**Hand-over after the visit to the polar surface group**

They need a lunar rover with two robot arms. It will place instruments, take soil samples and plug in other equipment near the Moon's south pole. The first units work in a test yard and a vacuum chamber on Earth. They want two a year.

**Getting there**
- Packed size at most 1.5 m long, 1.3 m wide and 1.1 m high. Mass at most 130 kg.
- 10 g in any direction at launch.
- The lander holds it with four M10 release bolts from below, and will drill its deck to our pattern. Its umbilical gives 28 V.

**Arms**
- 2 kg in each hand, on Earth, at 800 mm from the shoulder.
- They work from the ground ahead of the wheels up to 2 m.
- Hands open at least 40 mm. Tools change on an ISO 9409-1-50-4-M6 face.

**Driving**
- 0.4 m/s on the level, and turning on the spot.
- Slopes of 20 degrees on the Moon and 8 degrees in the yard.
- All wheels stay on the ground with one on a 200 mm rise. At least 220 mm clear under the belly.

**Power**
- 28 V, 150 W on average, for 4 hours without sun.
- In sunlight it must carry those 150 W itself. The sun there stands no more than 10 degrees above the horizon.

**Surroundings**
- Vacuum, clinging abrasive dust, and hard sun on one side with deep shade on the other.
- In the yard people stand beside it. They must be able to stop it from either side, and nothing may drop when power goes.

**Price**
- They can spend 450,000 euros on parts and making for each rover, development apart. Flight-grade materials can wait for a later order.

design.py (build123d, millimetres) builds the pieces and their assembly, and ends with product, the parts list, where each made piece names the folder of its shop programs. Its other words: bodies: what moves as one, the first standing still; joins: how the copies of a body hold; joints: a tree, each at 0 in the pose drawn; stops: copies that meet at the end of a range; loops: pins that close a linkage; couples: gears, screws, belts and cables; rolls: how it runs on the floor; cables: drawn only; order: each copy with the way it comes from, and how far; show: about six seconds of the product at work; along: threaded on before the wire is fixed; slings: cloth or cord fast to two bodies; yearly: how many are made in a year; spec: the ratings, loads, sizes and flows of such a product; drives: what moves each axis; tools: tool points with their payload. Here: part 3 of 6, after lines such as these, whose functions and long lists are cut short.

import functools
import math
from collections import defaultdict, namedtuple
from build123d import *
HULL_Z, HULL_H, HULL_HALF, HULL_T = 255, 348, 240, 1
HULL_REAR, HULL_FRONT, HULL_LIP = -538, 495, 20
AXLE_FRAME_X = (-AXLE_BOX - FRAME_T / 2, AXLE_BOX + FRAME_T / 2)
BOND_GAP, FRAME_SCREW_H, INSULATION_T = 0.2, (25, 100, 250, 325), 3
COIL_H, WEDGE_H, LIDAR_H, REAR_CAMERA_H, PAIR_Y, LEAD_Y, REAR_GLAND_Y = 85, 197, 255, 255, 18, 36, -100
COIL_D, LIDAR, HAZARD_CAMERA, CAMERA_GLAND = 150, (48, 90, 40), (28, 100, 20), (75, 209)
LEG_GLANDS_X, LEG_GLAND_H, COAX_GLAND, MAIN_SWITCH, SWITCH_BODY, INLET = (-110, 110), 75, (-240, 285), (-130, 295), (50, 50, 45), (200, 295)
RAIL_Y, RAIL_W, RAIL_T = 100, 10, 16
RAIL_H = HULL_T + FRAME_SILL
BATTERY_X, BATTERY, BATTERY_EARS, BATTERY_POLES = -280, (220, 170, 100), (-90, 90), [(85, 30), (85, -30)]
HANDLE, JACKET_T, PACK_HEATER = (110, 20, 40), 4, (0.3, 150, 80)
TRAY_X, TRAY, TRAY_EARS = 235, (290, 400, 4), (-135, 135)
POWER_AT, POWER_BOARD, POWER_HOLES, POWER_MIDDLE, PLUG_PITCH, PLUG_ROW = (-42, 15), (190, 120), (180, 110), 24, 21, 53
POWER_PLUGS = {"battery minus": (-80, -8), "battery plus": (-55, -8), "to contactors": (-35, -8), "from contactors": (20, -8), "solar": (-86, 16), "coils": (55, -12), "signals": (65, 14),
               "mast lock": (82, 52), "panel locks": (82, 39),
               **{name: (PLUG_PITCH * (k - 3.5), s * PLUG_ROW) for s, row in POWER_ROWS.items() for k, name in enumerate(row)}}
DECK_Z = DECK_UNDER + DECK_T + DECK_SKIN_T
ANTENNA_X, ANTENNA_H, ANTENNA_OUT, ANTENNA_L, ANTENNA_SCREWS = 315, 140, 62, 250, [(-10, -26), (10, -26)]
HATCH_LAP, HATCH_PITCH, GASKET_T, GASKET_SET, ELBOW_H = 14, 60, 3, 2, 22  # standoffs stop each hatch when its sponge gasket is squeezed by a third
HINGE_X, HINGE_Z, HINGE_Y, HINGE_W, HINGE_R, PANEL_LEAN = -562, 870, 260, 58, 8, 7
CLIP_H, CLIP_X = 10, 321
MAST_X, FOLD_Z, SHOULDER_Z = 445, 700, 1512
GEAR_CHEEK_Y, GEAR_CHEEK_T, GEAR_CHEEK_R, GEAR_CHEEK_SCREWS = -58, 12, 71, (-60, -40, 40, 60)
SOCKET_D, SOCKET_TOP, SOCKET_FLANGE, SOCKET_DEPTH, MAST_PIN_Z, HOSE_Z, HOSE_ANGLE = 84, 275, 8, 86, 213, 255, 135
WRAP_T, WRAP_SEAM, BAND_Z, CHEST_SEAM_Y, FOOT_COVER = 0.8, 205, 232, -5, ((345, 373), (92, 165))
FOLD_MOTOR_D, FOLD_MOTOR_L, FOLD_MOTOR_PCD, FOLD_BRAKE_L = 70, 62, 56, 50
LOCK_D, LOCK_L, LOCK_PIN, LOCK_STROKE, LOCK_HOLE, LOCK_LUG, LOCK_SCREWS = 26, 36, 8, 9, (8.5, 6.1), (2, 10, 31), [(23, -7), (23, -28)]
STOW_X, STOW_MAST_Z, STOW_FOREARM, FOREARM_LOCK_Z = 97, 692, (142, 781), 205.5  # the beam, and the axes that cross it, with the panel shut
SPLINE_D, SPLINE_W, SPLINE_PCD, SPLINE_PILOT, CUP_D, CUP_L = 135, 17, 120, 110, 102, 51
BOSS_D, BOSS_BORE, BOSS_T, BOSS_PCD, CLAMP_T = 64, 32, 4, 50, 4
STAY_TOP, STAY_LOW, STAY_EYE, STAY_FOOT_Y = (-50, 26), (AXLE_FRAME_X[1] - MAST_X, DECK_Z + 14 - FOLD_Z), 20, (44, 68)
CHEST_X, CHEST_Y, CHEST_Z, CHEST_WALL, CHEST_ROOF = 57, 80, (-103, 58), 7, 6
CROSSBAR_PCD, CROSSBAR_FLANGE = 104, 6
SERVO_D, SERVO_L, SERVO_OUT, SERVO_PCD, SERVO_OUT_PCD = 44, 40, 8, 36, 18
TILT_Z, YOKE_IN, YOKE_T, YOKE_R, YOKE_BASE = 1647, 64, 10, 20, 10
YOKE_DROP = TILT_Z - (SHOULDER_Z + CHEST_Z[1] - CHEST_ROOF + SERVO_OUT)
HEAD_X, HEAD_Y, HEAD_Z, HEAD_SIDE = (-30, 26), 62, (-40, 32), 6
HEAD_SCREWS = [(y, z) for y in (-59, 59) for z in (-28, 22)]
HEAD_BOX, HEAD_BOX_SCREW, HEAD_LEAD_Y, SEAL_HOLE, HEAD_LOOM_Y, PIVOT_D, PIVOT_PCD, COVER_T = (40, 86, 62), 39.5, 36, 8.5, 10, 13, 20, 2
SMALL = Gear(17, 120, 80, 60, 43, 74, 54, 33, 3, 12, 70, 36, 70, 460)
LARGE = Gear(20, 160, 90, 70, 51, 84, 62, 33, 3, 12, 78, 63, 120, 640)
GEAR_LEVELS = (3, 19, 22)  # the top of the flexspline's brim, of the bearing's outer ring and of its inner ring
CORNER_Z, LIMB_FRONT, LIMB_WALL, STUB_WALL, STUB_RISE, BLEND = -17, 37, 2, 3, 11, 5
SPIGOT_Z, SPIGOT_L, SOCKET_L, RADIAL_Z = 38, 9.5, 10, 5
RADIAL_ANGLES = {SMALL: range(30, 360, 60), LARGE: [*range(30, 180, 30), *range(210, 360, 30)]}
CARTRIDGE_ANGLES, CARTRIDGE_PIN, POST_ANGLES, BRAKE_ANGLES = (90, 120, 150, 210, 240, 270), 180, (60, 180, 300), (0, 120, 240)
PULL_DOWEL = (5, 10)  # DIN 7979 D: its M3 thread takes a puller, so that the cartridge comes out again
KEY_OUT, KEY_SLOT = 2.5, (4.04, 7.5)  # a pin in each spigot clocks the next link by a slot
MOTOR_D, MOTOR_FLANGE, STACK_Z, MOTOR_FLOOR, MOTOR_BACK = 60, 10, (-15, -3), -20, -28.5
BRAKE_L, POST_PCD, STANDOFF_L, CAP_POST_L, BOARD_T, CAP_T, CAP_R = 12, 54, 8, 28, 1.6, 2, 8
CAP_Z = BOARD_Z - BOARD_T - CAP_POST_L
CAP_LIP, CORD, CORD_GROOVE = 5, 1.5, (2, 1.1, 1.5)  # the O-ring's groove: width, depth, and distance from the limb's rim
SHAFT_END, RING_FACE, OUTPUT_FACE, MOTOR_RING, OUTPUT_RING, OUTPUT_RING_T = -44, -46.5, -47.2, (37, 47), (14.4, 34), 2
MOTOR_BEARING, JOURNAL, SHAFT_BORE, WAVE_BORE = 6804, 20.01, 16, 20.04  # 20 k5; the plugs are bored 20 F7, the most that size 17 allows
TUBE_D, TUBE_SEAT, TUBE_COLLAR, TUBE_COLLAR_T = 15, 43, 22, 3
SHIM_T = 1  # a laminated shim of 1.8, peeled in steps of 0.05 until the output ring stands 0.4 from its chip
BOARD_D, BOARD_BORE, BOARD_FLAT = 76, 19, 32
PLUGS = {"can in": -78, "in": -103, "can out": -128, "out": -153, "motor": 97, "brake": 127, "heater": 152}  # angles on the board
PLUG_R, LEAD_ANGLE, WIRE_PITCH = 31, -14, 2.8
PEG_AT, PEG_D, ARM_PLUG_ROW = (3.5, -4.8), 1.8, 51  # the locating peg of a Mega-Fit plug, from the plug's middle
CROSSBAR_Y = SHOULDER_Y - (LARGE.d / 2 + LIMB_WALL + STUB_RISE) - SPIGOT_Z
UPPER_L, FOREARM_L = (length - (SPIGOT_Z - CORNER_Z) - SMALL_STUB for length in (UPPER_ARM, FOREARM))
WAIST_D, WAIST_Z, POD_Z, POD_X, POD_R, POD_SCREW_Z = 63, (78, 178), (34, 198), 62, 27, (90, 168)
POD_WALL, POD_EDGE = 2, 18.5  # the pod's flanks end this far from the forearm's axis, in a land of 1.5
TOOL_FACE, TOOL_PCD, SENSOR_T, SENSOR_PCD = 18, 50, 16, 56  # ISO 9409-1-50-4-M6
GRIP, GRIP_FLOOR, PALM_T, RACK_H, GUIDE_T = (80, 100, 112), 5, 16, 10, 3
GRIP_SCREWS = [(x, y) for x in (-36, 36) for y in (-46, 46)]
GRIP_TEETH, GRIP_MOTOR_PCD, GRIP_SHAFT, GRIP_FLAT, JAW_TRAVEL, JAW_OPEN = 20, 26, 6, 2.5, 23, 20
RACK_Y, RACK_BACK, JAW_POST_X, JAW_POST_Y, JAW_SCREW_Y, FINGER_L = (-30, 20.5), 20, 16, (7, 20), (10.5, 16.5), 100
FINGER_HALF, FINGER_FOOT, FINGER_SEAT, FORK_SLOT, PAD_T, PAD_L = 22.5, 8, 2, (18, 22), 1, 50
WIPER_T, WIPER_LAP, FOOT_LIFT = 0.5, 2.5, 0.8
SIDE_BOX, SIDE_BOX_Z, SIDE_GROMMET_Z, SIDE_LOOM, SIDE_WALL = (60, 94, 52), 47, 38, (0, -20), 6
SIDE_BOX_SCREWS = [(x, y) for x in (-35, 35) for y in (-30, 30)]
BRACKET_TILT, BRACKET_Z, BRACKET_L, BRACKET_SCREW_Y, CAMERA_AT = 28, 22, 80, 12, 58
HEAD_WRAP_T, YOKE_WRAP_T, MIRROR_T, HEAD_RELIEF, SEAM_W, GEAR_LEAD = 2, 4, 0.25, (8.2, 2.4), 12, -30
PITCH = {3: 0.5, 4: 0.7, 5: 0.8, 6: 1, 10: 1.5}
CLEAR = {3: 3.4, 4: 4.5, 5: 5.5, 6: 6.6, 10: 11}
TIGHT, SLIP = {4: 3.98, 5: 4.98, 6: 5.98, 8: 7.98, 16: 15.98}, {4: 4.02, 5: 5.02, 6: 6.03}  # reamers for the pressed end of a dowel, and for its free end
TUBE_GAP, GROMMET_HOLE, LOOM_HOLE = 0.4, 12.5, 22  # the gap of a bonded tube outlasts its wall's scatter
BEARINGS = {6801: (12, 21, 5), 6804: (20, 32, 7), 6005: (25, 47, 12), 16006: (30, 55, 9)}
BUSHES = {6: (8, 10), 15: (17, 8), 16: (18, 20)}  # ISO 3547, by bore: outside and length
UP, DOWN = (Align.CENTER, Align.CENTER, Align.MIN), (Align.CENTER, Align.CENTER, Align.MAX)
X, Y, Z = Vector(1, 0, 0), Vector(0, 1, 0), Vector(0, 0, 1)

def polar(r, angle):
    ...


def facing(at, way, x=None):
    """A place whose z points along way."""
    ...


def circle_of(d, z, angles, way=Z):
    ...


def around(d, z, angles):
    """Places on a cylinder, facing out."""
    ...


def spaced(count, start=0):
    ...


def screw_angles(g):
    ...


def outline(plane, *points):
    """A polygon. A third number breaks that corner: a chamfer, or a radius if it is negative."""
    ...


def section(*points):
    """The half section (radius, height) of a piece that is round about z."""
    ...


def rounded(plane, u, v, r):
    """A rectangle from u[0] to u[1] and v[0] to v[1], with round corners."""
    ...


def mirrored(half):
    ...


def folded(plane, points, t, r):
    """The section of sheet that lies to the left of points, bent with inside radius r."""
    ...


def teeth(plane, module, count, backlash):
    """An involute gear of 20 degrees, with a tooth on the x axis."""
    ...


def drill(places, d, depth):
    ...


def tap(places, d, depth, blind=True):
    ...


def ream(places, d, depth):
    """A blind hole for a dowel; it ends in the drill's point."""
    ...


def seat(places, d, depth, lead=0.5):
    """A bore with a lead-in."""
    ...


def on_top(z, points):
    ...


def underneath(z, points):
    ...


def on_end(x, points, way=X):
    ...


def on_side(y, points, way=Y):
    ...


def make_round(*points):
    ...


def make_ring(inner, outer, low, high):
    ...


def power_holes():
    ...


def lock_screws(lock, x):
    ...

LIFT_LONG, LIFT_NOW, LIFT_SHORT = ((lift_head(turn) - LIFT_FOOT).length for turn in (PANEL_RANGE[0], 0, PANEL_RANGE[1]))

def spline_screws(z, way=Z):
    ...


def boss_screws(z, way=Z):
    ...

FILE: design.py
def make_head_wrap():
    """Over the head's face, underside and back."""
    rear, front, (low, top), t = HEAD_X[0], HEAD_X[1] + COVER_T, HEAD_Z, HEAD_WRAP_T
    with BuildPart() as wrap:
        extrude(outline(Plane.XZ, (rear, top - 5), (rear, low, -5), (front, low), (front, top), (front + t, top), (front + t, low - t, -t), (rear - t, low - t, -5 - t), (rear - t, top - 5)), HEAD_Y + 1, both=True)
        extrude(rounded(Plane.YZ.offset(front), (-55.5, 55.5), (-20.5, 20.5), 3), t, mode=Mode.SUBTRACT)
        extrude(rounded(Plane.YZ.offset(rear), (-HEAD_BOX[1] / 2 - 0.5, HEAD_BOX[1] / 2 + 0.5), (-HEAD_BOX[2] / 2 - COVER_T - 0.5, top + 5), 2), -t, mode=Mode.SUBTRACT)
        drill(on_end(front + 1.7, HEAD_SCREWS), 6.2, 1.7)
        drill([Pos(0, HEAD_LEAD_Y, low)], SEAL_HOLE + 1.5, t)
    return wrap.part


def make_yoke_wrap():
    """On the outside of a cheek; y points up."""
    with BuildPart() as wrap:
        extrude(outline(Plane.XY, *mirrored([(YOKE_R, 14 - YOKE_DROP), (YOKE_R, YOKE_R, 1 - YOKE_R)])), YOKE_WRAP_T)
        drill(underneath(0, [(0, 0)]), 29, YOKE_WRAP_T - 0.3)
        drill(underneath(0, [(0, 0)]), 8.5, YOKE_WRAP_T)
    return wrap.part


def make_lead_seal():
    """It shuts a hole round the head's two leads."""
    with BuildPart() as seal:
        Cylinder(SEAL_HOLE / 2 + 0.35, 5, align=DOWN)
        for x, d in ((-1.1, 3), (1.6, 2)):
            drill([Pos(x, 0)], d, 5)
    return seal.part


def make_servo_case():
    """A small sealed actuator, from its mounting face."""
    with BuildPart() as case:
        revolve(section((4, -SERVO_L), (SERVO_D / 2, -SERVO_L, 1), (SERVO_D / 2, 0), (13.05, 0), (13.05, -8), (15, -8), (15, -14), (4, -14)), Axis.Z)
        drill(circle_of(SERVO_PCD, 0, spaced(4, 45)), 3, 7)
    return case.part


def make_servo_output():
    with BuildPart() as output:
        revolve(section((4, SERVO_OUT), (13, SERVO_OUT, 0.5), (13, -8.05), (14.95, -8.05), (14.95, -13.95), (4, -13.95)), Axis.Z)
        drill(circle_of(SERVO_OUT_PCD, SERVO_OUT, spaced(4, 45)), 3, 8)
    return output.part


def make_fold_motor():
    """From its mounting face."""
    with BuildPart() as motor:
        revolve(section((8.05, 3), (19.98, 3), (19.98, 0), (FOLD_MOTOR_D / 2, 0), (FOLD_MOTOR_D / 2, -FOLD_MOTOR_L), (8.05, -FOLD_MOTOR_L), (8.05, -52), (22, -52), (22, -10), (8.05, -10)), Axis.Z)
        drill(circle_of(FOLD_MOTOR_PCD, 0, spaced(4, 45)), 5, 11)
    return motor.part


def make_fold_rotor():
    """Its shaft has a 5 mm key to DIN 6885."""
    root = GEAR_CHEEK_T - 2
    with BuildPart() as rotor:
        revolve(section((0, root + 26), (6.98, root + 26, 0.5), (6.98, root), (8, root), (8, -10.1), (21.5, -10.1), (21.5, -51.9), (8, -51.9), (8, -FOLD_MOTOR_L - 20), (0, -FOLD_MOTOR_L - 20)), Axis.Z)
        with Locations((6, 0, root + 13)):
            Box(6, 4.96, 20)
    return rotor.part


def make_fold_spline():
    with BuildPart() as spline:
        revolve(section((CUP_D / 2 + 0.05, 0), (SPLINE_D / 2, 0, 0.4), (SPLINE_D / 2, SPLINE_W), (SPLINE_PILOT / 2, SPLINE_W), (SPLINE_PILOT / 2, SPLINE_W + 4, 0.4), (CUP_D / 2 + 0.05, SPLINE_W + 4)), Axis.Z)
        drill(spline_screws(SPLINE_W), CLEAR[6], SPLINE_W)
    return spline.part


def make_fold_cup():
    r, floor = CUP_D / 2, CUP_L - BOSS_T
    with BuildPart() as cup:
        revolve(section((BOSS_BORE / 2, floor), (BOSS_BORE / 2, CUP_L), (BOSS_D / 2, CUP_L), (BOSS_D / 2, floor + 0.7), (r, floor + 0.7), (r, 1), (r - 0.7, 1), (r - 0.7, floor)), Axis.Z)
        drill(boss_screws(CUP_L), CLEAR[10], BOSS_T)
    return cup.part


def make_fold_wave():
    r = CUP_D / 2 - 0.75
    with BuildPart() as wave:
        revolve(section((7, -2), (16, -2), (16, 1), (r, 1), (r, SPLINE_W), (16, SPLINE_W), (16, 25.5), (7, 25.5)), Axis.Z)
        Box(9.3, 5, 60, align=(Align.MIN, Align.CENTER, Align.CENTER), mode=Mode.SUBTRACT)
    return wave.part


def make_roller_ring(size, outer):
    bore, d, width = size
    race = (bore + d) / 4 + (0.02 if outer else -0.02)
    edge = (d if outer else bore) / 2
    return make_round((edge, 0), (race, 0), (race, width / 2 - 2), (race + 2, width / 2), (race, width / 2 + 2), (race, width), (edge, width))


def make_fold_brake():
    return make_round((8.05, 0), (FOLD_MOTOR_D / 2 - 1, 0), (FOLD_MOTOR_D / 2 - 1, -26, -8), (9, -26), (9, -FOLD_BRAKE_L, 1), (0, -FOLD_BRAKE_L), (0, -21), (8.05, -21))


def make_fold_encoder():
    with BuildPart() as encoder:
        revolve(section((16.3, 0), (36, 0), (36, 4), (27, 4), (27, 12), (16.3, 12)), Axis.Z)
        drill(on_top(4, [(0, -31), (0, 31)]), CLEAR[3], 4)
    return encoder.part


def make_rod_end():
    with BuildPart() as end:
        revolve(section((0, 7), (4.5, 7), (4.5, STAY_EYE), (3, STAY_EYE), (3, STAY_EYE + 14), (0, STAY_EYE + 14)), Axis.Z)
        Cylinder(10, 9, rotation=(90, 0, 0))
        Cylinder(5.5, 14, rotation=(90, 0, 0))
        drill(on_side(7, [(0, 0)]), 6.1, 14)
    return end.part


# ---------------------------------------------------------------- arm joints
def limb_sizes(g):
    """The radius of the drum and of the stub, the stub's height, and the z of the drum's rear rim."""
    drum, stub = g.d / 2 + LIMB_WALL, g.spigot / 2 + STUB_WALL
    return drum, stub, drum + STUB_RISE, CORNER_Z - stub - BLEND - 1


def drum_bore(g, rear):
    """The room of a cartridge, with the shoulder that it stops on."""
    r = g.d / 2
    return [(r + 0.5, rear), (r, rear + 0.5), (r, -MOTOR_FLANGE - 2), (r - 1.5, -MOTOR_FLANGE - 2), (r - 1.5, -MOTOR_FLANGE), (r, -MOTOR_FLANGE), (r, LIMB_FRONT - 0.5), (r + 0.5, LIMB_FRONT)]


def stub_face(g):
    """The mouth of a limb's stub: z points out of it, x along the drum."""
    return facing((limb_sizes(g)[2], 0, CORNER_Z), X, Z)


def key_slot(mouth, g):
    """mouth: z points into the socket."""
    width, depth = KEY_SLOT
    with Locations(mouth * Pos(g.spigot / 2 + STUB_WALL / 2, 0, 0)):
        Box(STUB_WALL + 2, width, depth, align=UP, mode=Mode.SUBTRACT)

def key_hole(g, z):
    ream(around(g.spigot, z + RADIAL_Z, [0]), TIGHT[4], 10 - KEY_OUT)


def cartridge_holes(drum):
    drill(around(2 * drum, -MOTOR_FLANGE / 2, CARTRIDGE_ANGLES), CLEAR[4], LIMB_WALL + 1)
    drill(around(2 * drum, -MOTOR_FLANGE / 2, [CARTRIDGE_PIN]), SLIP[PULL_DOWEL[0]], LIMB_WALL + 1)


def make_limb(g):
    drum, stub, height, rear = limb_sizes(g)
    with BuildPart() as limb:
        with Locations((0, 0, rear)):
            Cylinder(drum, LIMB_FRONT - rear, rotation=(0, 0, 180), align=UP)
        with Locations(stub_face(g)):
            Cylinder(stub, height, align=DOWN)
        fillet([e for e in limb.edges() if e.geom_type not in (GeomType.LINE, GeomType.CIRCLE)], BLEND)
        revolve(section((0, rear), *drum_bore(g, rear), (0, LIMB_FRONT)), Axis.Z, mode=Mode.SUBTRACT)
        seat([stub_face(g)], g.spigot, SOCKET_L)
        extrude(rounded(Plane.YZ.offset(height), (-9, 9), (CORNER_Z - 30, CORNER_Z + 4), 8), -STUB_RISE - 8, mode=Mode.SUBTRACT)
        drill([stub_face(g) * at for at in around(2 * stub, -RADIAL_Z, RADIAL_ANGLES[g])], CLEAR[4], STUB_WALL + 1)
        key_slot(stub_face(g) * Rot(180, 0, 0), g)
        cartridge_holes(drum)
    return limb.part


def make_crossbar():
    drum, root = limb_sizes(LARGE)[0], CHEST_Y - CROSSBAR_Y
    with BuildPart() as bar:
        revolve(section((drum - 8, root - 3), (drum - 5.05, root - 3, 0.5), (drum - 5.05, root), (CHEST_X - 0.5, root), (CHEST_X - 0.5, root + CROSSBAR_FLANGE, 0.5), (drum, root + CROSSBAR_FLANGE),
                        (drum, LIMB_FRONT, 0.5), *reversed(drum_bore(LARGE, root)[4:]), (drum - 3.5, -MOTOR_FLANGE), (drum - 3.5, root + 6), (drum - 8, root + 6)), Axis.Z)
        drill(circle_of(CROSSBAR_PCD, root + CROSSBAR_FLANGE, spaced(4, 45)), CLEAR[5], CROSSBAR_FLANGE)
        drill(circle_of(CROSSBAR_PCD, root + CROSSBAR_FLANGE, [180]), SLIP[4], CROSSBAR_FLANGE)
        cartridge_holes(drum)
    return bar.part


def cord_groove(g):
    """The radius of its floor, and its two sides."""
    width, depth, start = CORD_GROOVE
    return g.d / 2 - 0.05 - depth, limb_sizes(g)[3] + start, limb_sizes(g)[3] + start + width


def make_joint_cap(g):
    (drum, _, _, rear), (floor, low, high) = limb_sizes(g), cord_groove(g)
    rim, crown, lip, end = rear - 0.3, CAP_Z - CAP_T, g.d / 2 - 0.05, rear + CAP_LIP
    with BuildPart() as cap:
        revolve(section((0, crown), (drum, crown, -CAP_R), (drum, rim), (lip, rim), (lip, low), (floor, low), (floor, high), (lip, high), (lip, end, 0.5),
                        (floor - 1, end), (floor - 1, CAP_Z, 3), (0, CAP_Z)), Axis.Z)
        drill(circle_of(POST_PCD, CAP_Z, POST_ANGLES), CLEAR[3], CAP_T)
    return cap.part


def make_cap_seal(g):
    """An O-ring, as it lies stretched on the floor of its groove."""
    floor, low, high = cord_groove(g)
    with BuildPart() as ring, Locations((0, 0, (low + high) / 2)):
        Torus(floor + CORD / 2, CORD / 2)
    return ring.part


def film_diameter(g):
    return 2 * (limb_sizes(g)[0] - CAP_R) - 2


def make_cap_film(g):
    """The joint's radiator: it sheds the heat of board and brake."""
    with BuildPart() as film:
        with Locations((0, 0, CAP_Z - CAP_T)):
            Cylinder(film_diameter(g) / 2, MIRROR_T, align=DOWN)
        drill(circle_of(POST_PCD, CAP_Z - CAP_T, POST_ANGLES), 6.5, MIRROR_T)
    return film.part


def head_reliefs(places):
    """The dents that screw heads leave inside a blanket."""
    d, height = HEAD_RELIEF
    drill([at * Pos(0, 0, height) for at in places], d, height + 1)


def joint_body(g, more):
    """A limb with its cap, that much larger all round."""
    drum, stub, height, _ = limb_sizes(g)
    crown = CAP_Z - CAP_T - more
    with BuildPart() as body:
        with Locations((0, 0, crown)):
            Cylinder(drum + more, LIMB_FRONT - crown, rotation=(0, 0, 165), align=UP)
        with Locations(stub_face(g) * Rot(0, 0, 15)):
            Cylinder(stub + more, height, align=DOWN)
        fillet([e for e in body.edges() if e.geom_type not in (GeomType.LINE, GeomType.CIRCLE)], BLEND)
        fillet(body.edges().sort_by(Axis.Z)[0], CAP_R + more)
    return body.part


def make_joint_wrap(g):
    drum, stub, _, _ = limb_sizes(g)
    with BuildPart() as wrap:
        add(joint_body(g, INSULATION_T))
        add(joint_body(g, 0.02), mode=Mode.SUBTRACT)
        drill([Pos(0, 0, CAP_Z)], film_diameter(g) + 1, CAP_T + INSULATION_T)
        head_reliefs(around(2 * drum, -MOTOR_FLANGE / 2, [*CARTRIDGE_ANGLES, CARTRIDGE_PIN]) + [stub_face(g) * at for at in around(2 * stub, -RADIAL_Z, RADIAL_ANGLES[g])])
    return wrap.part


def sleeve(line):
    """The section of a blanket that lies on the rising line of (radius, height) points."""
    return section(*[(r + 0.02, z) for r, z, *_ in line], *[(r + INSULATION_T, z) for r, z, *_ in reversed(line)])


def make_crossbar_wrap():
    """It starts over the flange's screws, and has a taped seam round its middle."""
    drum, root = limb_sizes(LARGE)[0], CHEST_Y - CROSSBAR_Y
    heads, d = root + CROSSBAR_FLANGE + 5.5, 2 * (drum + INSULATION_T)
    with BuildPart() as wrap:
        revolve(sleeve([(CHEST_X - 0.5, root + INSULATION_T + 0.1), (CHEST_X - 0.5, heads), (drum, heads + 12), (drum, LIMB_FRONT)]), Axis.Z)
        add(make_ring(d - 1, d + 2 * WRAP_T, -(MOTOR_FLANGE + SEAM_W) / 2, (SEAM_W - MOTOR_FLANGE) / 2))
        head_reliefs(around(2 * drum, -MOTOR_FLANGE / 2, [*CARTRIDGE_ANGLES, CARTRIDGE_PIN]))
    return wrap.part


def make_motor_housing(g):
    r, cup, (_, seat_d, width) = g.d / 2 - 0.02, MOTOR_D / 2 + 2, BEARINGS[MOTOR_BEARING]
    with BuildPart() as housing:
        revolve(section((MOTOR_D / 2 + 0.02, 1, 0.4), (brim_radius(g) - 0.02, 1, 0.3), (brim_radius(g) - 0.02, 0), (r, 0), (r, -MOTOR_FLANGE, 0.5), (cup, -MOTOR_FLANGE), (cup, MOTOR_BACK, 0.5),
                        (seat_d / 2 - 2, MOTOR_BACK), (seat_d / 2 - 2, MOTOR_FLOOR - width), (seat_d / 2, MOTOR_FLOOR - width), (seat_d / 2, MOTOR_FLOOR, 0.5),
                        (MOTOR_D / 2 - 1, MOTOR_FLOOR), (MOTOR_D / 2 - 1, STACK_Z[0]), (MOTOR_D / 2 + 0.02, STACK_Z[0])), Axis.Z)
        tap(circle_of(g.case_pcd, 0, screw_angles(g)), 3, MOTOR_FLANGE, blind=False)
        tap(around(2 * r, -MOTOR_FLANGE / 2, CARTRIDGE_ANGLES), 4, 7.5, blind=g is LARGE)
        ream(around(2 * r, -MOTOR_FLANGE / 2, [CARTRIDGE_PIN]), TIGHT[PULL_DOWEL[0]], 6.5)
        tap(circle_of(POST_PCD, MOTOR_BACK, BRAKE_ANGLES, -Z), 3, MOTOR_FLOOR - MOTOR_BACK, blind=False)
        drill(around(2 * cup, MOTOR_FLOOR + 2.5, [LEAD_ANGLE]), 3.5, 4)
        if g is SMALL:
            drill(around(2 * r, -MOTOR_FLANGE / 2, CARTRIDGE_ANGLES), 4 - PITCH[4], 11)
    return housing.part


def make_motor_shaft():
    """The wave generator slides over the front journal to the shoulder, and the front bearing is pressed on against it."""
    (low, top), r, bore = STACK_Z, JOURNAL / 2, SHAFT_BORE / 2
    wave, end = SMALL.length - 10, SMALL.length + BEARINGS[MOTOR_BEARING][2]
    bush, length = BUSHES[TUBE_D]
    return make_round((bore, SHAFT_END + length), (bush / 2, SHAFT_END + length), (bush / 2, SHAFT_END, 0.3), (r, SHAFT_END, 0.5), (r, MOTOR_FLOOR), (11.5, MOTOR_FLOOR), (11.5, low), (14.98, low, 0.5),
                      (14.98, top), (16, top), (16, top + 2), (11.5, top + 2), (11.5, wave), (r, wave), (r, end, 0.5), (bore, end))


def make_output_flange(g):
    r, land, top = g.spigot / 2 - 0.02, g.spigot / 2 + 2, SPIGOT_Z + SPIGOT_L
    _, seat_d, width = BEARINGS[MOTOR_BEARING]
    with BuildPart() as flange:
        revolve(section((g.spline_d / 2 + 0.02, g.length - 2, 0.4), (land, g.length - 2), (land, SPIGOT_Z, 0.4), (r, SPIGOT_Z), (r, top, 0.7), (TUBE_COLLAR / 2, top, 0.5), (TUBE_COLLAR / 2, TUBE_SEAT), (TUBE_D / 2 + 0.25, TUBE_SEAT),
                        (TUBE_D / 2 + 0.25, g.length + width + 1), (seat_d / 2, g.length + width + 1), (seat_d / 2, g.length, 0.5), (g.spline_d / 2 + 0.02, g.length)), Axis.Z)
        drill(circle_of(g.out_pcd, top, screw_angles(g)), CLEAR[3], top - g.length)
        drill(circle_of(g.out_pcd, top, screw_angles(g)), 6.5, top - SPIGOT_Z)
        tap(around(2 * r, SPIGOT_Z + RADIAL_Z, RADIAL_ANGLES[g]), 4, 8.5)
        key_hole(g, SPIGOT_Z)
    return flange.part


def make_cable_tube():
    """Its collar seats on a shim in the output flange; its far end runs in a bush in the motor shaft, and carries the output's encoder ring on a shoulder."""
    r, bore, neck, collar = TUBE_D / 2 - 0.02, TUBE_D / 2 - 1, OUTPUT_RING[0] / 2 - 0.02, TUBE_COLLAR / 2 - 0.02
    shoulder, under = OUTPUT_FACE + OUTPUT_RING_T, TUBE_SEAT + SHIM_T
    return make_round((bore, OUTPUT_FACE), (neck, OUTPUT_FACE, 0.2), (neck, shoulder), (r, shoulder), (r, under), (collar, under, 0.3), (collar, under + TUBE_COLLAR_T, 0.3), (bore, under + TUBE_COLLAR_T, 1.5))


def make_joint_board():
    """Its parts face the cap, its encoder chips the rings."""
    with BuildPart() as board:
        with BuildSketch():
            Circle(BOARD_D / 2)
            Circle(BOARD_BORE / 2, mode=Mode.SUBTRACT)
            with Locations((BOARD_FLAT, 0)):
                Rectangle(20, BOARD_D, align=(Align.MIN, Align.CENTER), mode=Mode.SUBTRACT)
        extrude(amount=BOARD_T)
        drill(circle_of(POST_PCD, BOARD_T, POST_ANGLES), 3.2, BOARD_T)
        drill([Rot(Z=PLUGS[name]) * Pos(PLUG_R, 0, BOARD_T) * Pos(PEG_AT) for name in ("in", "out")], PEG_D, BOARD_T)
    return board.part


def make_power_board():
    with BuildPart() as board:
        with BuildSketch():
            RectangleRounded(*POWER_BOARD, 3)
        extrude(amount=BOARD_T)
        drill(on_top(BOARD_T, power_holes()), 3.2, BOARD_T)
        drill([Pos(POWER_PLUGS["left arm"][0], 0, BOARD_T) * Rot(Z=a) * Pos(0, ARM_PLUG_ROW) * Pos(PEG_AT) for a in (0, 180)], PEG_D, BOARD_T)
    return board.part


def brim_radius(g):
    """The bore of the flexspline's brim, which centres it."""
    return g.case_pcd / 2 - 4


def case_holes(g, z):
    return circle_of(g.case_pcd, z, screw_angles(g))


def make_flexspline(g):
    brim, cup = GEAR_LEVELS[0], g.pitch_d / 2
    with BuildPart() as spline:
        revolve(section((brim_radius(g), 0), (g.d / 2 - 0.02, 0), (g.d / 2 - 0.02, brim), (brim_radius(g), brim), (brim_radius(g), 2.2), (cup, 2.2), (cup, g.length - 2), (cup - 0.7, g.length - 2), (cup - 0.7, 1.5), (brim_radius(g), 1.5)), Axis.Z)
        drill(case_holes(g, brim), CLEAR[g.screw], brim)
    return spline.part


def make_roller_outer(g):
    (brim, top, _), race = GEAR_LEVELS, g.spline_d / 2 + 1
    middle = (brim + top) / 2
    with BuildPart() as ring:
        revolve(section((race, brim), (g.d / 2 - 0.02, brim), (g.d / 2 - 0.02, top, 0.5), (race, top), (race, middle + 3), (race + 3, middle), (race, middle - 3)), Axis.Z)
        drill(case_holes(g, top), CLEAR[g.screw], top - brim)
    return ring.part


def make_roller_inner(g):
    (brim, top, face), race = GEAR_LEVELS, g.spline_d / 2 + 0.96
    middle = (brim + top) / 2
    return make_round((g.pitch_d / 2 + 1.5, brim + 1), (race, brim + 1), (race, middle - 3), (race + 3, middle), (race, middle + 3), (race, face), (g.pitch_d / 2 + 1.5, face))


def spline_holes(g):
    return circle_of(g.out_pcd, g.length, screw_angles(g))


def make_circular_spline(g):
    face = GEAR_LEVELS[2]
    with BuildPart() as spline:
        revolve(section((g.pitch_d / 2 + 0.05, face), (g.spline_d / 2, face), (g.spline_d / 2, g.length, 0.4), (g.pitch_d / 2 + 0.05, g.length)), Axis.Z)
        drill(spline_holes(g), g.screw, g.length - face - 2)
    return spline.part


def make_wave_generator(g):
    """A solid plug with a short hub."""
    r, rim, face = WAVE_BORE / 2, (g.pitch_d - 1.5) / 2, g.length - 2
    return make_round((r, g.length - 10), (rim, g.length - 10), (rim, face), (11.5, face), (11.5, g.length), (r, g.length))


def make_stator():
    low, top = STACK_Z
    return make_round((20, low), (21.5, low), (21.5, low - 4, -1.5), (28.5, low - 4, -1.5), (28.5, low), (MOTOR_D / 2, low), (MOTOR_D / 2, top), (28.5, top), (28.5, top + 4, -1.5), (21.5, top + 4, -1.5), (21.5, top), (20, top))


def make_brake():
    """From its mounting face."""
    with BuildPart() as brake:
        revolve(section((15, 0), (31, 0), (31, -BRAKE_L, 0.5), (15, -BRAKE_L), (15, -4.6), (22.5, -4.6), (22.5, -2.4), (15, -2.4)), Axis.Z)
        drill(circle_of(POST_PCD, 0, BRAKE_ANGLES), CLEAR[3], BRAKE_L)
        drill(circle_of(POST_PCD, -BRAKE_L, POST_ANGLES, -Z), 3, 7)
    return brake.part


def make_brake_disc():
    return make_round((10.03, -0.5), (14.5, -0.5), (14.5, -2.5), (22, -2.5), (22, -4.5), (14.5, -4.5), (14.5, -8), (10.03, -8))


def make_motor_encoder_ring():
    inner, outer = (d / 2 for d in MOTOR_RING)
    return make_round((10.025, SHAFT_END + 3), (outer, SHAFT_END + 3), (outer, RING_FACE), (inner, RING_FACE), (inner, SHAFT_END), (10.025, SHAFT_END))


def make_wave_spring():
    """Its crests are drawn a tenth into the bearing and into the flange, which leave it 1 mm."""
    with BuildPart() as spring:
        extrude(folded(Plane.XZ, [(7.2 * k, -0.25 if k % 2 else 0.95) for k in range(-3, 4)], 0.3, 11), 20, both=True)
        add(make_ring(26.5, 31.6, -1, 2), mode=Mode.INTERSECT)
    return spring.part


def make_lip_seal(g):
    """Its lip is drawn 0.3 into the land that it presses on, its rim 0.15 into the bore."""
    r, land = g.d / 2 + 0.15, g.spigot / 2 + 2 - 0.3
    return make_round((r, LIMB_FRONT - 0.5), (r, LIMB_FRONT - 4.5), (r - 1, LIMB_FRONT - 4.5), (r - 1, LIMB_FRONT - 1.7), (land, LIMB_FRONT - 3.5), (land, LIMB_FRONT - 2.5), (land + 1, LIMB_FRONT - 0.5))


def spigot_end(length):
    """The far end of an arm tube, which carries the next limb."""
    r = SMALL.spigot / 2
    return [(r + STUB_WALL, length, 0.4), (r - 0.02, length), (r - 0.02, length + SPIGOT_L, 0.7), (r - 7, length + SPIGOT_L, 0.5)]


def socket_screws(g):
    return around(g.spigot + 2 * STUB_WALL, RADIAL_Z, RADIAL_ANGLES[g])


def arm_tube_holes(g, length):
    drill(socket_screws(g), CLEAR[4], STUB_WALL + 1)
    tap(around(SMALL.spigot, length + RADIAL_Z, RADIAL_ANGLES[SMALL]), 4, 8, blind=False)
    key_slot(Pos(), g)
    key_hole(SMALL, length)


def upper_arm_skin():
    r = LARGE.spigot / 2 + STUB_WALL
    return [(r, 0, 0.5), (r, UPPER_L - 14), *spigot_end(UPPER_L)]


def make_upper_arm():
    r = LARGE.spigot / 2
    with BuildPart() as arm:
        revolve(section((r, 0, 0.5), *upper_arm_skin(), (SMALL.spigot / 2 - 7, UPPER_L - 4), (r, UPPER_L - 18)), Axis.Z)
        arm_tube_holes(LARGE, UPPER_L)
    return arm.part


def make_upper_arm_wrap():
    with BuildPart() as wrap:
        revolve(sleeve(upper_arm_skin()[:3]), Axis.Z)
        head_reliefs(socket_screws(LARGE))
    return wrap.part


def forearm_skin():
    r = SMALL.spigot / 2 + STUB_WALL
    return [(r, 0, 0.5), (r, WAIST_Z[0] - 18), (WAIST_D / 2, WAIST_Z[0]), (WAIST_D / 2, WAIST_Z[1]), (r, WAIST_Z[1] + 18), *spigot_end(FOREARM_L)]


def make_forearm():
    r = SMALL.spigot / 2
    with BuildPart() as arm:
        revolve(section((r, 0, 0.5), *forearm_skin(), (r - 7, WAIST_Z[0] - 2), (r, WAIST_Z[0] - 20)), Axis.Z)
        arm_tube_holes(SMALL, FOREARM_L)
        tap([at for z in POD_SCREW_Z for at in around(WAIST_D, z, [0])], 3, 5, blind=False)
        drill([at for z in (POD_SCREW_Z[0] + 16, POD_SCREW_Z[1] - 16) for at in around(WAIST_D, z, [0])], 10.5, 6)
        ream(around(2 * (r + STUB_WALL), FOREARM_LOCK_Z, [180]), *LOCK_HOLE)  # for the launch lock's pin
    return arm.part


def pod_body(wall):
    with BuildPart() as body:
        with BuildSketch(Plane.XY.offset(POD_Z[0] + wall)):
            SlotCenterToCenter(2 * POD_X, 2 * (POD_R - wall))
        extrude(amount=POD_Z[1] - POD_Z[0] - 2 * wall)
        fillet(body.edges().filter_by(Plane.XY), 18 - wall)
        split(bisect_by=Plane.YZ.offset(POD_EDGE - abs(wall)))
    return body.part


def make_forearm_pod():
    with BuildPart() as pod:
        add(pod_body(0))
        add(pod_body(POD_WALL), mode=Mode.SUBTRACT)
        bosses = on_end(POD_X + POD_R - 1, [(0, z) for z in POD_SCREW_Z])
        with Locations(*bosses):
            Cylinder(5.5, POD_X, align=DOWN)
        revolve(section((0, 0), *forearm_skin()[:-1], (0, FOREARM_L + SPIGOT_L)), Axis.Z, mode=Mode.SUBTRACT)
        drill([at * Pos(0, 0, 2) for at in bosses], CLEAR[3], POD_X + 2)
        drill([at * Pos(0, 0, 2) for at in bosses], 7, POD_X + POD_R + 1 - WAIST_D / 2 - 4)
    return pod.part


def make_forearm_wrap():
    """It leaves out the pod, which sheds its controller's heat, and the land that the stow beam holds."""
    with BuildPart() as wrap:
        revolve(sleeve([*forearm_skin()[:5], (SMALL.spigot / 2 + STUB_WALL, FOREARM_LOCK_Z - 6)]), Axis.Z)
        add(pod_body(-0.3), mode=Mode.SUBTRACT)
        head_reliefs(socket_screws(SMALL))
    return wrap.part


# ---------------------------------------------------------------- tool
def make_tool_flange():
    """Its face is ISO 9409-1-50-4-M6."""
    r = SMALL.spigot / 2
    with BuildPart() as flange:
        revolve(section((r, 0, 0.5), (r + STUB_WALL, 0, 0.5), (r + STUB_WALL, TOOL_FACE, 0.5), (15.75, TOOL_FACE, 0.5), (15.75, TOOL_FACE - 5), (GROMMET_HOLE / 2, TOOL_FACE - 5), (GROMMET_HOLE / 2, SOCKET_L), (r, SOCKET_L)), Axis.Z)
        tap(circle_of(TOOL_PCD, TOOL_FACE, spaced(4, 45)), 6, TOOL_FACE - SOCKET_L, blind=False)
        drill(circle_of(TOOL_PCD, TOOL_FACE, [0]), TIGHT[6], TOOL_FACE - SOCKET_L)
        drill(socket_screws(SMALL), CLEAR[4], STUB_WALL + 1)
        key_slot(Pos(), SMALL)
    return flange.part


def make_force_sensor():
    with BuildPart() as sensor:
        revolve(section((6, -3), (15.73, -3, 0.5), (15.73, 0), (38, 0), (38, SENSOR_T, 1), (9.98, SENSOR_T), (9.98, SENSOR_T + 3, 0.5), (6, SENSOR_T + 3)), Axis.Z)
        drill(circle_of(TOOL_PCD, SENSOR_T, spaced(4, 45)), CLEAR[6], SENSOR_T)
        drill(circle_of(TOOL_PCD, SENSOR_T, spaced(4, 45)), 11, SENSOR_T / 2)
        drill(circle_of(SENSOR_PCD, SENSOR_T, spaced(4)), 5, 9)
        drill(circle_of(TOOL_PCD, 0, [0], -Z), 6.05, 5)
    return sensor.part


def grip_plan():
    return rounded(Plane.XY, (-GRIP[0] / 2, GRIP[0] / 2), (-GRIP[1] / 2, GRIP[1] / 2), 4)


def side_box_face():
    return facing((GRIP[0] / 2, 0, SIDE_BOX_Z), X, Y)


def make_gripper_body():
    width, length, height = GRIP
    with BuildPart() as body:
        extrude(grip_plan(), height)
        extrude(rounded(Plane.XY.offset(GRIP_FLOOR), (2 - width / 2, width / 2 - SIDE_WALL), (2 - length / 2, length / 2 - 2), 15), height, mode=Mode.SUBTRACT)
        drill([Pos(0, 0, GRIP_FLOOR)], 20, GRIP_FLOOR)
        drill(circle_of(SENSOR_PCD, GRIP_FLOOR, spaced(4)), CLEAR[5], GRIP_FLOOR)
        tap(on_top(height, GRIP_SCREWS), 3, 8)
        tap([side_box_face() * at for at in on_top(0, SIDE_BOX_SCREWS)], 3, 7, blind=False)
        drill([side_box_face() * Pos(SIDE_LOOM)], LOOM_HOLE, SIDE_WALL)
    return body.part


def make_gripper_wrap():
    """From the tool flange to the palm; it lies slack over the force sensor, and leaves out the side box, which carries the radiator film."""
    (width, length, height), t, base, r = GRIP, INSULATION_T, TOOL_FACE + SENSOR_T, SMALL.spigot / 2 + STUB_WALL
    with BuildPart() as wrap:
        Cylinder(r + t, base, align=UP)
        extrude(rounded(Plane.XY.offset(base - t), (-width / 2 - t, width / 2 + t), (-length / 2 - t, length / 2 + t), 4 + t), height + t)
        Cylinder(r + 0.02, base, align=UP, mode=Mode.SUBTRACT)
        extrude(Pos(0, 0, base) * grip_plan(), height, mode=Mode.SUBTRACT)
        half, middle = SIDE_BOX[0] / 2 + 10.5, base + SIDE_BOX_Z
        extrude(rounded(Plane.YZ.offset(width / 2), (-half, half), (middle - SIDE_BOX[1] / 2 - 0.5, middle + SIDE_BOX[1] / 2 + 0.5), 4), t, mode=Mode.SUBTRACT)
        head_reliefs(socket_screws(SMALL))
    return wrap.part


def make_palm():
    floor = PALM_T - RACK_H - 0.1
    with BuildPart() as palm:
        extrude(grip_plan(), PALM_T)
        extrude(rounded(Plane.XY.offset(floor), (-RACK_BACK - 0.05, RACK_BACK + 0.05), (2.5 - GRIP[1] / 2, GRIP[1] / 2 - 2.5), 3.5), PALM_T, mode=Mode.SUBTRACT)
        drill([Pos(0, 0, floor)], 16, floor)
        drill(circle_of(GRIP_MOTOR_PCD, floor, spaced(4, 45)) + on_top(PALM_T, GRIP_SCREWS), CLEAR[3], PALM_T)
        drill(circle_of(GRIP_MOTOR_PCD, floor, spaced(4, 45)), 6.5, floor - 2.5)
        tap(on_end(GRIP[0] / 2, [(-BRACKET_SCREW_Y, PALM_T / 2), (BRACKET_SCREW_Y, PALM_T / 2)]), 3, 8)
    return palm.part


def jaw_slot(play, before=0, beyond=0):
    return rounded(Plane.XY, (JAW_POST_X - 3.5 - play, JAW_POST_X + 3.5 + play), (JAW_POST_Y[0] - before, JAW_POST_Y[1] + beyond), 3)


def make_jaw_guide():
    with BuildPart() as guide:
        extrude(grip_plan(), GUIDE_T)
        for turn in (0, 180):
            extrude(Rot(0, 0, turn) * jaw_slot(0.05, 0, JAW_TRAVEL), GUIDE_T, mode=Mode.SUBTRACT)
        drill(on_top(GUIDE_T, GRIP_SCREWS), CLEAR[3], GUIDE_T)
    return guide.part


def make_jaw_rack():
    """Module 1, with a gap at y = 0; z = 0 is its top."""
    line, slope, gap = GRIP_TEETH / 2, math.tan(math.radians(20)), math.pi / 4 + 0.04
    with BuildPart() as rack:
        extrude(outline(Plane.XY, (line - 1, RACK_Y[0]), (RACK_BACK, RACK_Y[0]), (RACK_BACK, RACK_Y[1]), (line - 1, RACK_Y[1])), -RACK_H)
        with BuildSketch(), Locations(*[(line, k * math.pi) for k in range(-9, 7)]):
            Polygon((-1, -gap - slope), (1.25, -gap + 1.25 * slope), (1.25, gap - 1.25 * slope), (-1, gap + slope), align=None)
        extrude(amount=-RACK_H, mode=Mode.SUBTRACT)
        extrude(jaw_slot(0), post := GUIDE_T + FOOT_LIFT + FINGER_SEAT)
        tap(on_top(post, [(JAW_POST_X, y) for y in JAW_SCREW_Y]), 3, 8)
    return rack.part


def make_jaw_cover():
    """It slides with its jaw, and covers the guide's slot over the whole stroke."""
    with BuildPart() as cover:
        extrude(jaw_slot(WIPER_LAP, *[JAW_TRAVEL + WIPER_LAP] * 2), WIPER_T)
        extrude(jaw_slot(0.1, 0.1, 0.1), WIPER_T, mode=Mode.SUBTRACT)
    return cover.part


def make_grip_pinion():
    with BuildPart() as pinion:
        extrude(teeth(Plane.XY, 1, GRIP_TEETH, 0.08), RACK_H - 1)
        with BuildSketch():
            Circle(GRIP_SHAFT / 2)
            with Locations((GRIP_FLAT, 0)):
                Rectangle(2, GRIP_SHAFT, align=(Align.MIN, Align.CENTER), mode=Mode.SUBTRACT)
        extrude(amount=RACK_H - 1, mode=Mode.SUBTRACT)
    return pinion.part


def fork_slot():
    half, root = FORK_SLOT[0] / 2, FINGER_L - FORK_SLOT[1]
    extrude(outline(Plane.XZ, (-half, FINGER_L), (-half, root, -5.5), (half, root, -5.5), (half, FINGER_L)), -JAW_POST_Y[0], mode=Mode.SUBTRACT)


def make_finger():
    """Its foot sits over the rack's post; the tip is forked."""
    back, heel = JAW_POST_Y[0], JAW_POST_Y[1] + 3
    with BuildPart() as finger:
        extrude(outline(Plane.YZ, (PAD_T, 0), (heel, 0), (heel, FINGER_FOOT), (back, FINGER_FOOT), (back, FINGER_L - 36), (4, FINGER_L, 1), (PAD_T, FINGER_L)), FINGER_HALF, both=True)
        fork_slot()
        extrude(jaw_slot(0.04, 0.04, 0.04), FINGER_SEAT, mode=Mode.SUBTRACT)
        drill(on_top(FINGER_FOOT, [(JAW_POST_X, y) for y in JAW_SCREW_Y]), CLEAR[3], FINGER_FOOT)
    return finger.part


def make_finger_pad():
    """Its gripping face lies in y = 0."""
    with BuildPart() as pad:
        extrude(rounded(Plane.XZ, (-FINGER_HALF, FINGER_HALF), (FINGER_L - PAD_L, FINGER_L), 2), -PAD_T)
        fork_slot()
    return pad.part


def make_side_box():
    width, length, height = SIDE_BOX
    with BuildPart() as box:
        extrude(rounded(Plane.XY, (-width / 2, width / 2), (-length / 2, length / 2), 4), height)
        extrude(rounded(Plane.XY, (-width / 2 - 10, width / 2 + 10), (-length / 2, length / 2), 4), 3)
        extrude(rounded(Plane.XY, (2 - width / 2, width / 2 - 2), (3 - length / 2, length / 2 - 3), 8), height - 2, mode=Mode.SUBTRACT)
        drill(on_top(3, SIDE_BOX_SCREWS), CLEAR[3], 3)
        drill(on_side(length / 2, [(0, SIDE_GROMMET_Z)]), GROMMET_HOLE, 3)
    return box.part


def camera_leg():
    """The top of the bracket's leaning leg, where the hand camera hangs: z toward the fingers."""
    return Pos(0, 0, BRACKET_Z) * Rot(0, -BRACKET_TILT, 0) * Pos(CAMERA_AT, 0, 0)


def make_camera_bracket():
    run, rise = polar(BRACKET_L, BRACKET_TILT)
    with BuildPart() as bracket:
        extrude(folded(Plane.XZ, [(run, BRACKET_Z + rise), (0, BRACKET_Z), (0, 1)], COVER_T, 2), 20, both=True)
        drill(on_end(COVER_T, [(-BRACKET_SCREW_Y, PALM_T / 2), (BRACKET_SCREW_Y, PALM_T / 2)]), CLEAR[3], COVER_T)
        drill([camera_leg()], 17, COVER_T)
        drill([camera_leg() * Pos(0, y) for y in (-14, 14)], CLEAR[3], COVER_T)
    return bracket.part


def make_hand_camera():
    with BuildPart() as camera:
        extrude(rounded(Plane.XY, (-20, 20), (-20, 20), 3), -32)
        Cylinder(8, 10, align=UP)
        drill(on_top(0, [(0, -14), (0, 14)]), 3, 7)
    return camera.part


def make_grip_motor():
    with BuildPart() as motor:
        revolve(section((3.05, 2), (7.98, 2), (7.98, 0), (16, 0), (16, -70, 1), (0, -70), (0, -12), (6, -12), (6, -6), (3.05, -6)), Axis.Z)
        drill(circle_of(GRIP_MOTOR_PCD, 0, spaced(4, 45)), 3, 7)
    return motor.part


def make_grip_shaft():
    r = GRIP_SHAFT / 2 - 0.02
    with BuildPart() as shaft:
        revolve(section((0, PALM_T - 0.6), (r, PALM_T - 0.6, 0.3), (r, -6.05), (5.95, -6.05), (5.95, -11.95), (0, -11.95)), Axis.Z)
        with Locations((GRIP_FLAT - 0.02, 0, PALM_T - RACK_H + 0.4)):
            Box(2, GRIP_SHAFT, RACK_H, align=(Align.MIN, Align.CENTER, Align.MIN), mode=Mode.SUBTRACT)
    return shaft.part


# ---------------------------------------------------------------- standard parts and bought units
def make_screw(kind, d, length):
    head, height, key = {"Cap": {3: (5.5, 3, 2.5), 4: (7, 4, 3), 5: (8.5, 5, 4), 6: (10, 6, 5), 10: (16, 10, 8)}, "Button": {3: (5.7, 1.65, 2), 4: (7.6, 2.2, 2.5), 5: (9.5, 2.75, 3)}}[kind][d]
    crown = [(head / 2, height, d / 10)] if kind == "Cap" else [(head / 2, 0.15 * height), (0.42 * head, 0.55 * height), (0.6 * key + 0.2, height)]
    with BuildPart() as screw:
        revolve(section((0, -length), (d / 2, -length, 0.12 * d), (d / 2, 0), (head / 2, 0), *crown, (0, height)), Axis.Z)
        with BuildSketch(Plane.XY.offset(height)):
            RegularPolygon(key / 2, 6, major_radius=False)
        extrude(amount=-0.55 * height, mode=Mode.SUBTRACT)
    return screw.part


def make_dowel(d, length):
    return make_round((0, 0), (d / 2, 0, d / 10), (d / 2, length, d / 10), (0, length))


def make_pull_dowel():
    with BuildPart() as dowel:
        add(make_dowel(*PULL_DOWEL))
        drill([Pos(0, 0, PULL_DOWEL[1])], 3, 6)
    return dowel.part


def make_bearing_ring(number, outer):
    bore, d, width = BEARINGS[number]
    middle = bore + 0.32 * (d - bore)
    return make_ring(middle + 0.08, d, 0, width) if outer else make_ring(bore, middle, 0, width)


def make_bush(bore):
    d, length = BUSHES[bore]
    return make_ring(bore + 0.04, d + 0.03, 0, length)


def make_hexagon(across, low, high, bore):
    with BuildPart() as nut:
        with BuildSketch(Plane.XY.offset(low)):
            RegularPolygon(across / 2, 6, major_radius=False)
            Circle(bore / 2, mode=Mode.SUBTRACT)
        extrude(amount=high - low)
    return nut.part


def make_standoff(length):
    with BuildPart() as standoff:
        with BuildSketch():
            RegularPolygon(2.5, 6, major_radius=False)
        extrude(amount=length)
        Cylinder(1.5, 6, align=DOWN)
        drill([Pos(0, 0, length)], 3, 6.5)
    return standoff.part


def make_gland(thread, cable):
    r = 0.68 * thread
    with BuildPart() as gland:
        revolve(section((cable / 2, -8), (thread / 2, -8, 0.6), (thread / 2, 0), (thread / 2 + 1, 0), (thread / 2 + 1, 5.5), (r - 1, 5.5), (r - 1, 22, -2), (cable / 2, 22)), Axis.Z)
        add(make_hexagon(1.25 * thread, 0, 3.5, cable))
        add(make_hexagon(1.25 * thread, 7, 16, cable))
    return gland.part


def make_elbow_gland():
    """M25; its hose leaves along x."""
    with BuildPart() as gland:
        revolve(section((0, -8), (12.5, -8, 0.6), (12.5, 0), (16, 0), (16, ELBOW_H + 16, -8), (0, ELBOW_H + 16)), Axis.Z)
        with Locations(facing((0, 0, ELBOW_H), X)):
            Cylinder(14, 42, align=UP)
            add(make_hexagon(30, 24, 36, 20))
            Cylinder(9, 42, align=UP, mode=Mode.SUBTRACT)
        drill(underneath(-8, [(0, 0)]), 19, ELBOW_H + 18)
    return gland.part


def make_grommet(hole, wall, lead=0):
    """It is pushed in from the wall's top, and its barb catches under z = 0. A sealing one closes round its lead."""
    r, bore = hole / 2, (lead or hole - 4) / 2
    return make_round((bore, -2), (r - 0.5, -2), (r + 0.5, -0.5), (r + 0.5, 0), (r, 0), (r, wall), (r + 2, wall), (r + 2, wall + 1.5), (bore, wall + 1.5))


def make_cable_clip():
    """Its cable runs along x."""
    with BuildPart() as clip:
        Box(18, 18, 2, align=UP)
        extrude(rounded(Plane.YZ, (-4.5, 4.5), (0, CLIP_H + 4.5), 1), 3, both=True)
        drill(on_end(3, [(0, CLIP_H)]), 5, 6)
    return clip.part


def make_clinch_nut():
    return make_round((1.5, -0.9), (2.1, -0.9), (2.1, 0), (3.15, 0), (3.15, 1.5), (1.5, 1.5))


def make_block(size):
    with BuildPart() as block:
        extrude(rounded(Plane.XY, (-size[0] / 2, size[0] / 2), (-size[1] / 2, size[1] / 2), 3), size[2])
    return block.part


def make_unit(size, ears):
    """A box of electronics on a flange."""
    with BuildPart() as unit:
        add(make_block(size))
        add(make_block((max(size[0], 2 * ears[-1][0] + 12), max(size[1], 2 * ears[-1][1] + 14), 4)))
        drill(on_top(4, ears), CLEAR[4], 4)
    return unit.part


def battery_ears():
    return [(x, y) for x in BATTERY_EARS for y in (-RAIL_Y, RAIL_Y)]


def make_battery():
    (width, depth, height), top = HANDLE, BATTERY[2]
    with BuildPart() as battery:
        add(make_unit(BATTERY, battery_ears()))
        extrude(folded(Plane.XZ, [(-width / 2, top), (-width / 2, top + height), (width / 2, top + height), (width / 2, top)], 4, 8), depth / 2, both=True)
    return battery.part

def make_battery_jacket():
    length, width, height = BATTERY[0] + 1, BATTERY[1] + 0.1, BATTERY[2]
    with BuildPart() as jacket:
        extrude(rounded(Plane.XY.offset(4), (-length / 2 - JACKET_T, length / 2 + JACKET_T), (-width / 2 - JACKET_T, width / 2 + JACKET_T), 6), height - 4 + JACKET_T)
        extrude(rounded(Plane.XY, (-length / 2, length / 2), (-width / 2, width / 2), 2), height, mode=Mode.SUBTRACT)
        with Locations((0, 0, height)):
            Box(HANDLE[0] + 10, HANDLE[1] + 2, JACKET_T, align=UP, mode=Mode.SUBTRACT)
        drill(on_top(height + JACKET_T, BATTERY_POLES), 12, JACKET_T)
        drill(on_end(length / 2 + JACKET_T, [(-60, height / 2)]), 6, JACKET_T)
    return jacket.part


def make_battery_heater():
    with BuildPart() as heater:
        Box(*PACK_HEATER, align=(Align.MIN, Align.CENTER, Align.CENTER))
    return heater.part


def make_antenna():
    return make_round((0, -12), (6, -12, 0.6), (6, 0), (10, 0), (10, 22, 2), (7, 22), (7, ANTENNA_L, -5), (0, ANTENNA_L))


def make_sensor(size, lenses, hole=CLEAR[4]):
    """A camera or lidar that looks along z; it is screwed on at two points along y."""
    with BuildPart() as sensor:
        add(make_block(size))
        with Locations(*[(0, y, size[2]) for y in lenses]):
            Cylinder(10, 4, align=UP)
        drill([Pos(0, y, size[2] + 4) for y in lenses], 14, 2)
        drill(underneath(0, [(0, -PAIR_Y), (0, PAIR_Y)]), hole, size[2] if hole > 4 else 10)
    return sensor.part


def make_charging_coil():
    with BuildPart() as coil:
        revolve(section((0, 0), (COIL_D / 2, 0), (COIL_D / 2, 20, -5), (0, 20)), Axis.Z)
        drill(on_top(20, [(0, -PAIR_Y), (0, PAIR_Y)]), CLEAR[4], 20)
    return coil.part


def make_stop_button():
    return make_round((0, -40), (11, -40), (11, 0), (15, 0), (15, 8), (9, 8), (9, 16), (20, 16), (20, 28, -9), (0, 28))


def make_inlet():
    """From the face that bears on the wall, with its cap on."""
    return make_round((0, -24), (11, -24, 1), (11, 0), (17, 0), (17, 3), (12, 3), (12, 6), (15, 6), (15, 22, 1.5), (0, 22))


def make_main_switch():
    """From the face that bears on the wall."""
    with BuildPart() as switch:
        with Locations((0, 0, -SWITCH_BODY[2])):
            add(make_block(SWITCH_BODY))
        Cylinder(11, 14, align=UP)
        extrude(rounded(Plane.XY.offset(14), (-10, 10), (-3, 3), 2), 20)
    return switch.part


# ---------------------------------------------------------------- where each copy goes, and in what order
PLACES, BODIES = defaultdict(list), defaultdict(list, body=[])
JOINS, JOINTS, COUPLES, STOPS, LOOPS, SLINGS, DRIVES, TOOLS, WHEELS, CABLES = ([] for _ in range(10))
SCREWS, DOWELS, GROMMETS, HOME = {}, {}, {}, Pos()


def numbers(v):
    return [round(c, 5) for c in v]


def point(at, *p):
    return (at * Pos(*p)).position


def toward(at, way):
    return point(at, way) - at.position


def place(piece, body, at):
    PLACES[piece].append(at)
    BODIES[body].append(name := f"{piece}-{len(PLACES[piece])}")
    return name


def join(first, others, how):
    JOINS.extend([first, other, how] for other in ([others] if isinstance(others, str) else others))


def joint(name, on, moves, at, axis, kind="hinge", **more):
    JOINTS.append({"name": name, "type": kind, "on": on, "moves": moves, "at": numbers(at), "axis": numbers(axis), **more})


def drive(name, by, rated, peak, speed, brake=True):
    DRIVES.append({"joint": name, "by": by, "rated": rated, "peak": peak, "speed": speed, "brake": brake})


def cable(d, *legs, finish="black rubber", radius=None):
    """Each leg is a body, a place and corner points in it; the corners are rounded."""
    points = [(body, point(at, p)) for body, at, *corners in legs for p in corners]
    through = [(*points[0], (points[1][1] - points[0][1]).normalized())]
    for k, ((_, a), (body, b), (_, c)) in enumerate(zip(points, points[1:], points[2:])):
        u, v = (b - a).normalized(), (c - b).normalized()
        room = min((b - through[-1][1]).length, (c - b).length * (1 if k == len(points) - 3 else 0.5))
        cut = min((radius or 3.3 * d) * math.tan(math.radians(u.get_angle(v)) / 2), room)
        through += [step for step in ((body, b - u * cut, u), (body, b + v * cut, v)) if (step[1] - through[-1][1]).length > 1.5][:2 if cut > 1.5 else 1]
    if (points[-1][1] - through[-1][1]).length < 1.5:
        through.pop()
    through.append((*points[-1], (points[-1][1] - points[-2][1]).normalized()))
    CABLES.append({"d": d, "finish": finish, "through": [[body, numbers(p), numbers(way)] for body, p, way in through]})


class Bench:
    """A sub-assembly, as the steps that build it. Ways are given in its own frame."""

    def __init__(self, name, frame=HOME):
        self.name, self.frame, self.steps = name, frame, []

    def step(self, names, way=None, travel=0):
        self.steps.append({"put": names, **({"from": numbers(toward(self.frame, way)), "travel": travel} if travel else {})})
        return names

    def put(self, piece, body, at=HOME, way=None, travel=0):
        return self.step([place(piece, body, self.frame * at)], way, travel)[0]

    def each(self, piece, body, places, way, travel):
        return self.step([place(piece, body, self.frame * at) for at in places], way, travel)

    def unit(self, parts, way=None, travel=0):
        return self.step([place(piece, body, self.frame * at) for piece, body, at in parts], way, travel)

    def bearing(self, number, inner, outer, at, way, travel):
        return self.unit([(f"Bearing {number} inner ring", inner, at), (f"Bearing {number} outer ring", outer, at)], way, travel)

    def screws(self, kind, d, length, body, places, clear=2, singly=False):
        SCREWS[piece := f"{kind} screw M{d}x{length}, thread lock"] = (kind, d, length)
        rows = defaultdict(list)
        for k, at in enumerate(places):
            rows[tuple(numbers(toward(at, Z))), k * singly].append(at)
        for (way, _), row in rows.items():
            self.each(piece, body, row, Vector(way), length + clear)

    def dowel(self, d, length, body, at, holders, travel=0):
        """at: its outer end."""
        DOWELS[piece := f"Dowel {d}x{length}"] = (d, length)
        name = self.put(piece, body, at * Pos(0, 0, -length), toward(at, Z), travel or length + 5)
        join(name, holders, "press")
        return name

    def bush(self, bore, body, at, holder, way, travel=25):
        join(self.put(f"Dry bush {bore}", body, at, way, travel), holder, "press")

    def gland(self, thread, at, wall=0):
        name = self.put(f"Gland M{thread}", self.body, at, toward(at, Z), 12)
        if wall:
            self.put(f"Gland nut M{thread}", self.body, at * Pos(0, 0, -wall - 6), toward(at, -Z), 10)
        return name

    def grommet(self, body, at, hole=GROMMET_HOLE, wall=3):
        GROMMETS[piece := f"Grommet {hole:.0f}x{wall}"] = (hole, wall)
        return self.put(piece, body, at, toward(at, Z), wall + 5)

    def clip(self, body, at, holder):
        join(self.put("Cable clip", body, at, toward(at, Z), 10), holder, "glue")

    def wrap(self, piece, body, at, holder):
        """A soft blanket is wrapped round what is there, and taped to it."""
        self.steps.append({"put": [name := place(piece, body, self.frame * at)], "in_place": "wound"})
        join(name, holder, "glue")

    def heated(self, heater, parts, way, travel, over=-Z):
        """A bought drive, with a film heater bonded round its first part."""
        _, body, at = parts[0]
        bench = Bench(f"{heater.lower()} {len(PLACES[heater]) + 1}", self.frame)
        names = bench.unit(parts)
        join(bench.put(heater, body, at, toward(at, over), 180), names[0], "glue")
        self.mount(bench, way, travel)
        return names

    def lock(self, name, body, at, way, grip, length):
        """A pin puller, screwed on through a plate of thickness grip."""
        case, pin = self.unit([("Pin puller case", body, at), ("Pin puller pin", name, at)], toward(at, way), 50)
        self.screws("Cap", 6, length, body, lock_screws(at, LOCK_LUG[0] - grip))
        joint(name, body, name, point(self.frame * at), toward(self.frame * at, Z), "slide", range=[0, LOCK_STROKE], after={**STOWED, "panel lift": LIFT_SHORT - LIFT_NOW})
        STOPS.extend({"joint": name, "at": end, "between": [pin, case]} for end in (0, LOCK_STROKE))
        drive(name, [case, pin], 220, 220, 100)

    def mount(self, other, way, travel):
        self.steps.append({"group": other.name, "steps": other.steps})
        self.step(["@" + other.name], way, travel)

    body = "body"


ROVER, HULL = Bench("rover"), Pos(0, 0, HULL_Z)
SIDES = {"right": -1, "left": 1}
TRAY_TOP = Pos(TRAY_X, 0, HULL_Z + RAIL_H + RAIL_T + TRAY[2])
POWER = TRAY_TOP * Pos(*POWER_AT, STANDOFF_L)
FOLD_AXIS, CHEST, HEAD = Pos(MAST_X, 0, FOLD_Z), Pos(MAST_X, 0, SHOULDER_Z), Pos(MAST_X, 0, TILT_Z)
PANEL, HOSE = Pos(HINGE_X, 0, HINGE_Z) * Rot(0, PANEL_LEAN, 0), FOLD_AXIS * Pos(0, 0, HOSE_Z) * Rot(0, 0, HOSE_ANGLE)
BATTERY_AT, SWITCH_AT = HULL * Pos(BATTERY_X, 0, RAIL_H + RAIL_T + INSULATION_T), HULL * on_side(HULL_HALF - HULL_T, [MAIN_SWITCH])[0]
INLET_AT, WEDGE_AT, REST_AT = HULL * on_side(HULL_HALF, [INLET])[0], HULL * Pos(HULL_FRONT + HULL_T, 0, WEDGE_H), Pos(AXLE_FRAME_X[0], 0, DECK_Z)
